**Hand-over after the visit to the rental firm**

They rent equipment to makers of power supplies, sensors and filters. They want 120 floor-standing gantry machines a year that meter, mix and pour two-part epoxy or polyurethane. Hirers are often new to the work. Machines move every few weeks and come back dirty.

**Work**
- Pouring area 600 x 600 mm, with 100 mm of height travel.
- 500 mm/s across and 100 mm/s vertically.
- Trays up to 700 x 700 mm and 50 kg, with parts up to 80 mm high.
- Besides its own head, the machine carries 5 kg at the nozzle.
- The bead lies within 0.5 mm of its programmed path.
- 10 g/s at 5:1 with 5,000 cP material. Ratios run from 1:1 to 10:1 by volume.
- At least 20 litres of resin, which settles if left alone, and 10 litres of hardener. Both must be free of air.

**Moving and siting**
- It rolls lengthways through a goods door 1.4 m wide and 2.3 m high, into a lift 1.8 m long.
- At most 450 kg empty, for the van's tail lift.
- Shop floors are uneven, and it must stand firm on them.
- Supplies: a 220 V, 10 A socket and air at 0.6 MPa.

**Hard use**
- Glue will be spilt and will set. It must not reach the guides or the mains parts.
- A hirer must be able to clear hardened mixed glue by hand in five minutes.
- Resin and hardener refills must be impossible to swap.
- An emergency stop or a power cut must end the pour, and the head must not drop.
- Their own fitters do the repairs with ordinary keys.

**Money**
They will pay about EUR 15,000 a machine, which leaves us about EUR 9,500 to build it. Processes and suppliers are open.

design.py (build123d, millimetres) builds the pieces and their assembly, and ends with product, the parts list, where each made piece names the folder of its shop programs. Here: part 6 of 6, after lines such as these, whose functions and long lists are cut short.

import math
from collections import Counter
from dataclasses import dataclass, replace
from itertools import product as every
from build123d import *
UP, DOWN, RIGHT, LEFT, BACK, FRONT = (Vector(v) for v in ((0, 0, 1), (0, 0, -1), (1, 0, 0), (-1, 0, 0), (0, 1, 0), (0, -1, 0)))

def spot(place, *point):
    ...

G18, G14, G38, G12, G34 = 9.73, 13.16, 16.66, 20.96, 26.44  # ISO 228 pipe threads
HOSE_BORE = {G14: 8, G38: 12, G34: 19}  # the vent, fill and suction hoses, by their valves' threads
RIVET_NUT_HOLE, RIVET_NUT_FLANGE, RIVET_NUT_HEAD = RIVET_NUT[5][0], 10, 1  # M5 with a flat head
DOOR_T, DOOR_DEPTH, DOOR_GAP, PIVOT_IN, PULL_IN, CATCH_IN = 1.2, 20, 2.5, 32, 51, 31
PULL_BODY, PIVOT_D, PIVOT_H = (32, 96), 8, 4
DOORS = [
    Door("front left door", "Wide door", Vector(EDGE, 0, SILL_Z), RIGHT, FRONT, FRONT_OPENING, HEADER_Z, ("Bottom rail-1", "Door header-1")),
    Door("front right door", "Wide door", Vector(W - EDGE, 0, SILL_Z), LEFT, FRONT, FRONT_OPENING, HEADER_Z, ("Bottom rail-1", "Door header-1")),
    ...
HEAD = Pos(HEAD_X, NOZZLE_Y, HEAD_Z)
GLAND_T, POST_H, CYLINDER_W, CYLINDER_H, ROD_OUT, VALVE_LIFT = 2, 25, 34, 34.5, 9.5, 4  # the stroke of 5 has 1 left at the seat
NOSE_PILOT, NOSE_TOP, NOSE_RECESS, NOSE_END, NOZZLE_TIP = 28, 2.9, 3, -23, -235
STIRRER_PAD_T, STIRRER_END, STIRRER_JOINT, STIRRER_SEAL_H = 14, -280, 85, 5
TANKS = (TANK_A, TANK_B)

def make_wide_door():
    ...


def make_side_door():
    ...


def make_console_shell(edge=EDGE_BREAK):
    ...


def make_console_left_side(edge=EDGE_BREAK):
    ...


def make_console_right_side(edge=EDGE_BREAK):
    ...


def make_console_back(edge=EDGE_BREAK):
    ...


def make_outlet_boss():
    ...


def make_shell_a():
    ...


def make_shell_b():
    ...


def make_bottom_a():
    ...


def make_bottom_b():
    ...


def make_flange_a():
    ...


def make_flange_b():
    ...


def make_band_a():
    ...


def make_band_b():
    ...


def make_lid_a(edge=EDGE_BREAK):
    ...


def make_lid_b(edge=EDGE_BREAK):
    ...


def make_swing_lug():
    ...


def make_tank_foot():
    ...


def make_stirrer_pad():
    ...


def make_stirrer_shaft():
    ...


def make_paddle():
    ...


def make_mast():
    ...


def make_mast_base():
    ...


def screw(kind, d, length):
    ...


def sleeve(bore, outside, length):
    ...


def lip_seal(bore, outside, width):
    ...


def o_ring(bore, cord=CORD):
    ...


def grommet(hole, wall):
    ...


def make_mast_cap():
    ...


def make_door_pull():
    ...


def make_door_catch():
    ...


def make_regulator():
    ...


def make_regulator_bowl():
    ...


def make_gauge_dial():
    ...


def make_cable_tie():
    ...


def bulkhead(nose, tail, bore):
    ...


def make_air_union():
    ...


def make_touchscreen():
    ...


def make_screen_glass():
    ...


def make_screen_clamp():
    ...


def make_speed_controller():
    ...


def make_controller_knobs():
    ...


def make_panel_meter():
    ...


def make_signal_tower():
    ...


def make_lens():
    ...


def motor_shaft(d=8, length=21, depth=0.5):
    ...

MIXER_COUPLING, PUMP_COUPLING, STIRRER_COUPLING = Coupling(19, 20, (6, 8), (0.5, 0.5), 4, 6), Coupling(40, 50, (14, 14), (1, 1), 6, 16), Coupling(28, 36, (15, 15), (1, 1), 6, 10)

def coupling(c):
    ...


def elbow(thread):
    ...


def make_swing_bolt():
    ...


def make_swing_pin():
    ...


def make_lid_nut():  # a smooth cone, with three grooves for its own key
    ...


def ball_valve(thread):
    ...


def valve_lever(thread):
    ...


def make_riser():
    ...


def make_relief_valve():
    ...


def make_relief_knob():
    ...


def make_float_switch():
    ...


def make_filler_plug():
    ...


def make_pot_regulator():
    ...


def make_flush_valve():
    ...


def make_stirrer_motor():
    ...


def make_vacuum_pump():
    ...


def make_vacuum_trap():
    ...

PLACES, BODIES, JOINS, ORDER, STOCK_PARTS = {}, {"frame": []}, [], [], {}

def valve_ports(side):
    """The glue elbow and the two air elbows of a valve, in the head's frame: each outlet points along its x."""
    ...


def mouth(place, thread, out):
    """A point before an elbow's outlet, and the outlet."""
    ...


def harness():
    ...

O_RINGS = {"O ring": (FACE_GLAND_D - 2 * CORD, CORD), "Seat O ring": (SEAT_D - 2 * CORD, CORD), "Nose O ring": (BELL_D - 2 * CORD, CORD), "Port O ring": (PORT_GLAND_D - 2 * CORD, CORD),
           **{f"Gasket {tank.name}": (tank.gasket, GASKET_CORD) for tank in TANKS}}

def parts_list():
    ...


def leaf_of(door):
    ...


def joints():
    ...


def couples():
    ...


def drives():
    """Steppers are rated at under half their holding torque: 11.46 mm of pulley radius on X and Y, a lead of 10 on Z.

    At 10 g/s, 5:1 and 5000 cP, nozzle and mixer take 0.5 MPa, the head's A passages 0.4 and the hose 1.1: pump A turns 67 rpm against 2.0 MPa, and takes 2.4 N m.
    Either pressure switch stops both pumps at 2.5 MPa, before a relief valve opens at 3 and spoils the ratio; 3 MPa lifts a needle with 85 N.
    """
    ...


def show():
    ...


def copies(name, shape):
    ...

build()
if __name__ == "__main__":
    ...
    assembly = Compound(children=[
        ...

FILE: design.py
        *copies("Filler plug", make_filler_plug()),  # Filler plug
        *copies("Pot regulator", make_pot_regulator()),  # Pot regulator
        *copies("Pot relief valve", make_relief_valve()),  # Pot relief valve
        *copies("Pot relief knob", make_relief_knob()),  # Pot relief knob
        *copies("Flush valve", make_flush_valve()),  # Flush valve
        *copies("Tank elbow", elbow(G14)),  # Tank elbow
        *copies("Vacuum pump", make_vacuum_pump()),  # Vacuum pump
        *copies("Vacuum trap", make_vacuum_trap()),  # Vacuum trap
        *copies("Regulator", make_regulator()),  # Regulator
        *copies("Regulator bowl", make_regulator_bowl()),  # Regulator bowl
        *copies("Gauge dial", make_gauge_dial()),  # Gauge dial
        *copies("Air union", make_air_union()),  # Air union
        *copies("Bulkhead", bulkhead(18, HOSE_BORE[G38], 9)),  # Bulkhead
        *copies("Hardener bulkhead", bulkhead(14, HOSE_BORE[G38], 7)),  # Hardener bulkhead
        *copies("Air inlet", bulkhead(10, 12, 6)),  # Air inlet
        *copies("Exhaust outlet", bulkhead(20, HOSE_BORE[G14], 6)),  # Exhaust outlet
        *copies("Mast base", make_mast_base()),  # Mast base
        *copies("Mast", make_mast()),  # Mast
        *copies("Mast cap", make_mast_cap()),  # Mast cap
        *copies("Cable tie", make_cable_tie()),  # Cable tie
        *copies("Shell A", make_shell_a()),  # Shell A
        *copies("Bottom A", make_bottom_a()),  # Bottom A
        *copies("Flange A", make_flange_a()),  # Flange A
        *copies("Outlet boss", make_outlet_boss()),  # Outlet boss
        *copies("Swing lug", make_swing_lug()),  # Swing lug
        *copies("Tank foot", make_tank_foot()),  # Tank foot
        *copies("Swing bolt", make_swing_bolt()),  # Swing bolt
        *copies("Swing pin", make_swing_pin()),  # Swing pin
        *copies("Outlet valve", ball_valve(G34)),  # Outlet valve
        *copies("Outlet valve lever", valve_lever(G34)),  # Outlet valve lever
        *copies("Lid A", make_lid_a()),  # Lid A
        *copies("Stirrer pad", make_stirrer_pad()),  # Stirrer pad
        *copies("Stirrer seal", lip_seal(15, 26, STIRRER_SEAL_H)),  # Stirrer seal
        *copies("Stirrer motor", make_stirrer_motor()),  # Stirrer motor
        *copies("Stirrer motor shaft", motor_shaft(15, 42, 1)),  # Stirrer motor shaft
        *copies("Stirrer coupling", coupling(STIRRER_COUPLING)),  # Stirrer coupling
        *copies("Stirrer shaft", make_stirrer_shaft()),  # Stirrer shaft
        *copies("Paddle", make_paddle()),  # Paddle
        *copies("Float switch", make_float_switch()),  # Float switch
        *copies("Fill valve", ball_valve(G38)),  # Fill valve
        *copies("Fill valve lever", valve_lever(G38)),  # Fill valve lever
        *copies("Riser", make_riser()),  # Riser
        *copies("Relief valve", make_relief_valve()),  # Relief valve
        *copies("Relief knob", make_relief_knob()),  # Relief knob
        *copies("Vent valve", ball_valve(G14)),  # Vent valve
        *copies("Vent valve lever", valve_lever(G14)),  # Vent valve lever
        *copies("Band A", make_band_a()),  # Band A
        *copies("Gasket A", o_ring(*O_RINGS["Gasket A"])),  # Gasket A
        *copies("Lid nut", make_lid_nut()),  # Lid nut
        *copies("Shell B", make_shell_b()),  # Shell B
        *copies("Bottom B", make_bottom_b()),  # Bottom B
        *copies("Flange B", make_flange_b()),  # Flange B
        *copies("Lid B", make_lid_b()),  # Lid B
        *copies("Band B", make_band_b()),  # Band B
        *copies("Gasket B", o_ring(*O_RINGS["Gasket B"])),  # Gasket B
        *copies("Console shell", make_console_shell()),  # Console shell
        *copies("Console left side", make_console_left_side()),  # Console left side
        *copies("Console right side", make_console_right_side()),  # Console right side
        *copies("Touchscreen", make_touchscreen()),  # Touchscreen
        *copies("Screen glass", make_screen_glass()),  # Screen glass
        *copies("Screen clamp", make_screen_clamp()),  # Screen clamp
        *copies("Speed controller", make_speed_controller()),  # Speed controller
        *copies("Controller knobs", make_controller_knobs()),  # Controller knobs
        *copies("Panel meter", make_panel_meter()),  # Panel meter
        *copies("Signal tower", make_signal_tower()),  # Signal tower
        *copies("Green lens", make_lens()),  # Green lens
        *copies("Amber lens", make_lens()),  # Amber lens
        *copies("Red lens", make_lens()),  # Red lens
        *copies("Console back", make_console_back()),  # Console back
        *copies("Door catch", make_door_catch()),  # Door catch
        *copies("Door washer", sleeve(8.4, 14, DOOR_GAP - RIVET_NUT_HEAD)),  # Door washer
        *copies("Wide door", make_wide_door()),  # Wide door
        *copies("Door pivot", sleeve(5.3, PIVOT_D, PIVOT_H)),  # Door pivot
        *copies("Door pull", make_door_pull()),  # Door pull
        *copies("Side door", make_side_door()),  # Side door
        *copies("Button screw M3x5", screw("Button", 3, 5)),  # Button screw M3x5
        *copies("Button screw M3x6", screw("Button", 3, 6)),  # Button screw M3x6
        *copies("Button screw M3x8", screw("Button", 3, 8)),  # Button screw M3x8
        *copies("Button screw M4x10", screw("Button", 4, 10)),  # Button screw M4x10
        *copies("Button screw M4x12", screw("Button", 4, 12)),  # Button screw M4x12
        *copies("Button screw M4x16", screw("Button", 4, 16)),  # Button screw M4x16
        *copies("Button screw M4x20", screw("Button", 4, 20)),  # Button screw M4x20
        *copies("Button screw M4x35", screw("Button", 4, 35)),  # Button screw M4x35
        *copies("Button screw M4x6", screw("Button", 4, 6)),  # Button screw M4x6
        *copies("Button screw M4x8", screw("Button", 4, 8)),  # Button screw M4x8
        *copies("Button screw M5x12", screw("Button", 5, 12)),  # Button screw M5x12
        *copies("Button screw M5x16", screw("Button", 5, 16)),  # Button screw M5x16
        *copies("Button screw M5x8", screw("Button", 5, 8)),  # Button screw M5x8
        *copies("Cap screw M3x10", screw("Cap", 3, 10)),  # Cap screw M3x10
        *copies("Cap screw M3x12", screw("Cap", 3, 12)),  # Cap screw M3x12
        *copies("Cap screw M3x25", screw("Cap", 3, 25)),  # Cap screw M3x25
        *copies("Cap screw M3x8", screw("Cap", 3, 8)),  # Cap screw M3x8
        *copies("Cap screw M4x12", screw("Cap", 4, 12)),  # Cap screw M4x12
        *copies("Cap screw M4x14", screw("Cap", 4, 14)),  # Cap screw M4x14
        *copies("Cap screw M4x16", screw("Cap", 4, 16)),  # Cap screw M4x16
        *copies("Cap screw M4x25", screw("Cap", 4, 25)),  # Cap screw M4x25
        *copies("Cap screw M4x70", screw("Cap", 4, 70)),  # Cap screw M4x70
        *copies("Cap screw M4x8", screw("Cap", 4, 8)),  # Cap screw M4x8
        *copies("Cap screw M5x12", screw("Cap", 5, 12)),  # Cap screw M5x12
        *copies("Cap screw M5x16", screw("Cap", 5, 16)),  # Cap screw M5x16
        *copies("Cap screw M5x20", screw("Cap", 5, 20)),  # Cap screw M5x20
        *copies("Cap screw M5x25", screw("Cap", 5, 25)),  # Cap screw M5x25
        *copies("Cap screw M5x35", screw("Cap", 5, 35)),  # Cap screw M5x35
        *copies("Cap screw M5x45", screw("Cap", 5, 45)),  # Cap screw M5x45
        *copies("Cap screw M5x50", screw("Cap", 5, 50)),  # Cap screw M5x50
        *copies("Cap screw M5x8", screw("Cap", 5, 8)),  # Cap screw M5x8
        *copies("Cap screw M6x10", screw("Cap", 6, 10)),  # Cap screw M6x10
        *copies("Cap screw M6x16", screw("Cap", 6, 16)),  # Cap screw M6x16
        *copies("Cap screw M6x20", screw("Cap", 6, 20)),  # Cap screw M6x20
        *copies("Countersunk screw M5x16", screw("Countersunk", 5, 16)),  # Countersunk screw M5x16
        *copies("Grommet 16", grommet(16, 1.5)),  # Grommet 16
        *copies("Grommet 16x6", grommet(16, 6)),  # Grommet 16x6
        *copies("Grommet 16x8", grommet(16, 8)),  # Grommet 16x8
        *copies("Grommet 22", grommet(22, 1.5)),  # Grommet 22
        *copies("Grommet 22x6", grommet(22, 6.5)),  # Grommet 22x6
        *copies("Grommet 28x40", grommet(28, 40)),  # Grommet 28x40
        *copies("Grommet 32", grommet(32, 1.5)),  # Grommet 32
        *copies("Grommet 60", grommet(60, 1.5)),  # Grommet 60
        *copies("Grommet 7x18", grommet(7, 18)),  # Grommet 7x18
        *copies("Grommet 7x6", grommet(7, 6)),  # Grommet 7x6
        *copies("Set screw M4x4", screw("Set", 4, 4)),  # Set screw M4x4
        *copies("Set screw M5x5", screw("Set", 5, 5)),  # Set screw M5x5
        *copies("Set screw M6x6", screw("Set", 6, 6)),  # Set screw M6x6
        *copies("Set screw M8x8", screw("Set", 8, 8)),  # Set screw M8x8
    ])

    product = {
        "name": "Gantry two-component potting machine",
        "yearly": 120,
        "pieces": parts_list(),
        "bodies": BODIES,
        "joins": JOINS,
        "joints": joints(),
        "stops": [{"joint": door.name, "at": 0, "between": [leaf_of(door), f"Door catch-{k + 1}"]} for k, door in enumerate(DOORS)],
        "couples": couples(),
        "drives": drives(),
        "tools": [{"on": "Head plate-1", "at": spot(HEAD, 0, 0, NOZZLE_TIP), "payload_kg": 5}],
        "carries": [{"on": ["Table-1"], "newtons": 500}],
        # 220 V, 10 A: plug, orange lead, Main switch on the left wall, and in the lidded box the Breaker and the fused Terminal row; from there the Logic supply, and through the Contactor the Drive supply, the stirrer's Speed controller and, by the Vacuum relay, the vacuum pump.
        # Earth: a wire of its own from the Terminal row to a masked stud on each of backplate, frame, deck and console; each mains unit has its earth core. The box's galvanised lids are bonded by their screws. Doors and covers carry no mains.
        # 48 V, 12.5 A: Drive supply, to three Axis drivers (4.2 A), two Pump drivers (7.2 A) and the Mixer driver (5 A), by 5 mm cables.
        # 24 V, 6.5 A: Logic supply, by the Terminal row to Safety relay, PLC, Motion card and fan; by the Safety relay to the Output board; by the PLC to touchscreen, timer, signal tower and the Vacuum relay's coil.
        # X motor (2.8 A): Axis driver 1, 6 mm cable through the Y chain. Y motor (3 A): Axis driver 2, 6 mm cable through the table. Z motor (2.8 A): Axis driver 3, 6 mm cable through both chains.
        # Pump motors (6 A): Pump drivers 1 and 2, 8 mm cables. Mixer motor with its Hall sensors (2.6 A): Mixer driver, 7 mm cable in the hose bundle. Stirrer motor: Speed controller, 6 mm cable.
        # Z brake (0.25 A): Output board channel 1, 4 mm cable through both chains; the PLC frees it only while the Z driver reports ready.
        # Solenoids (0.13 A, 4 mm cables): channels 2 to 6 to the Valve island, for pressure and vacuum of tank A, the same of tank B, and the needles; 7 and 8 to the Flush valve, for solvent and for the air that blows the head dry.
        # The solvent pot stays charged between flushes, and is vented by hand, to the outside, only to be filled.
        # X, Y and Z home switches: Motion card inputs, 3 mm cables beside the motors'. The steppers have no encoders. Pendant: Motion card, 5 mm cable.
        # Float switches: PLC inputs, 4.5 mm cables; low level stops the pumps, high level shuts that tank's vacuum and sounds the buzzer. Pressure switches: PLC inputs, 4 mm cables.
        # Both stop buttons lie in the Safety relay's loop, by 4 mm cables; it drops the Contactor and the Output board: drives, pumps and stirrer stop, the valves shut and the brake closes.
        # Its other two contacts halt the PLC and the Motion card, which clear their outputs and ask for homing. The yellow button resets it, through the Contactor's mirror contact. The other buttons are PLC inputs.
        "cables": harness(),
        "order": ORDER,
        "show": show(),
        "spec": {
            "grams": 330000,
            "volts": 220,
            "watts": 1100,
            "hot": {"Mixing tube-1": 50},  # nothing is heated: shear and the start of the reaction warm the resin
            "loads": [{"in": f"Shell {tank.name}-1", "bar": 1} for tank in TANKS] + [{"in": "Solvent shell-1", "bar": 5}],
            "flows": [{"of": "potting resin", "bar": 25, "in": mouth(HEAD * valve_ports(side)[0], G18, -2)[0], "out": spot(HEAD, 0, 0, NOZZLE_TIP + 2), "open": {f"valve {name}": VALVE_LIFT}, "shut": {f"valve {name}": 0}, "bore": 1.5}
                      for name, side in zip("AB", (LEFT, RIGHT))],
        },
    }
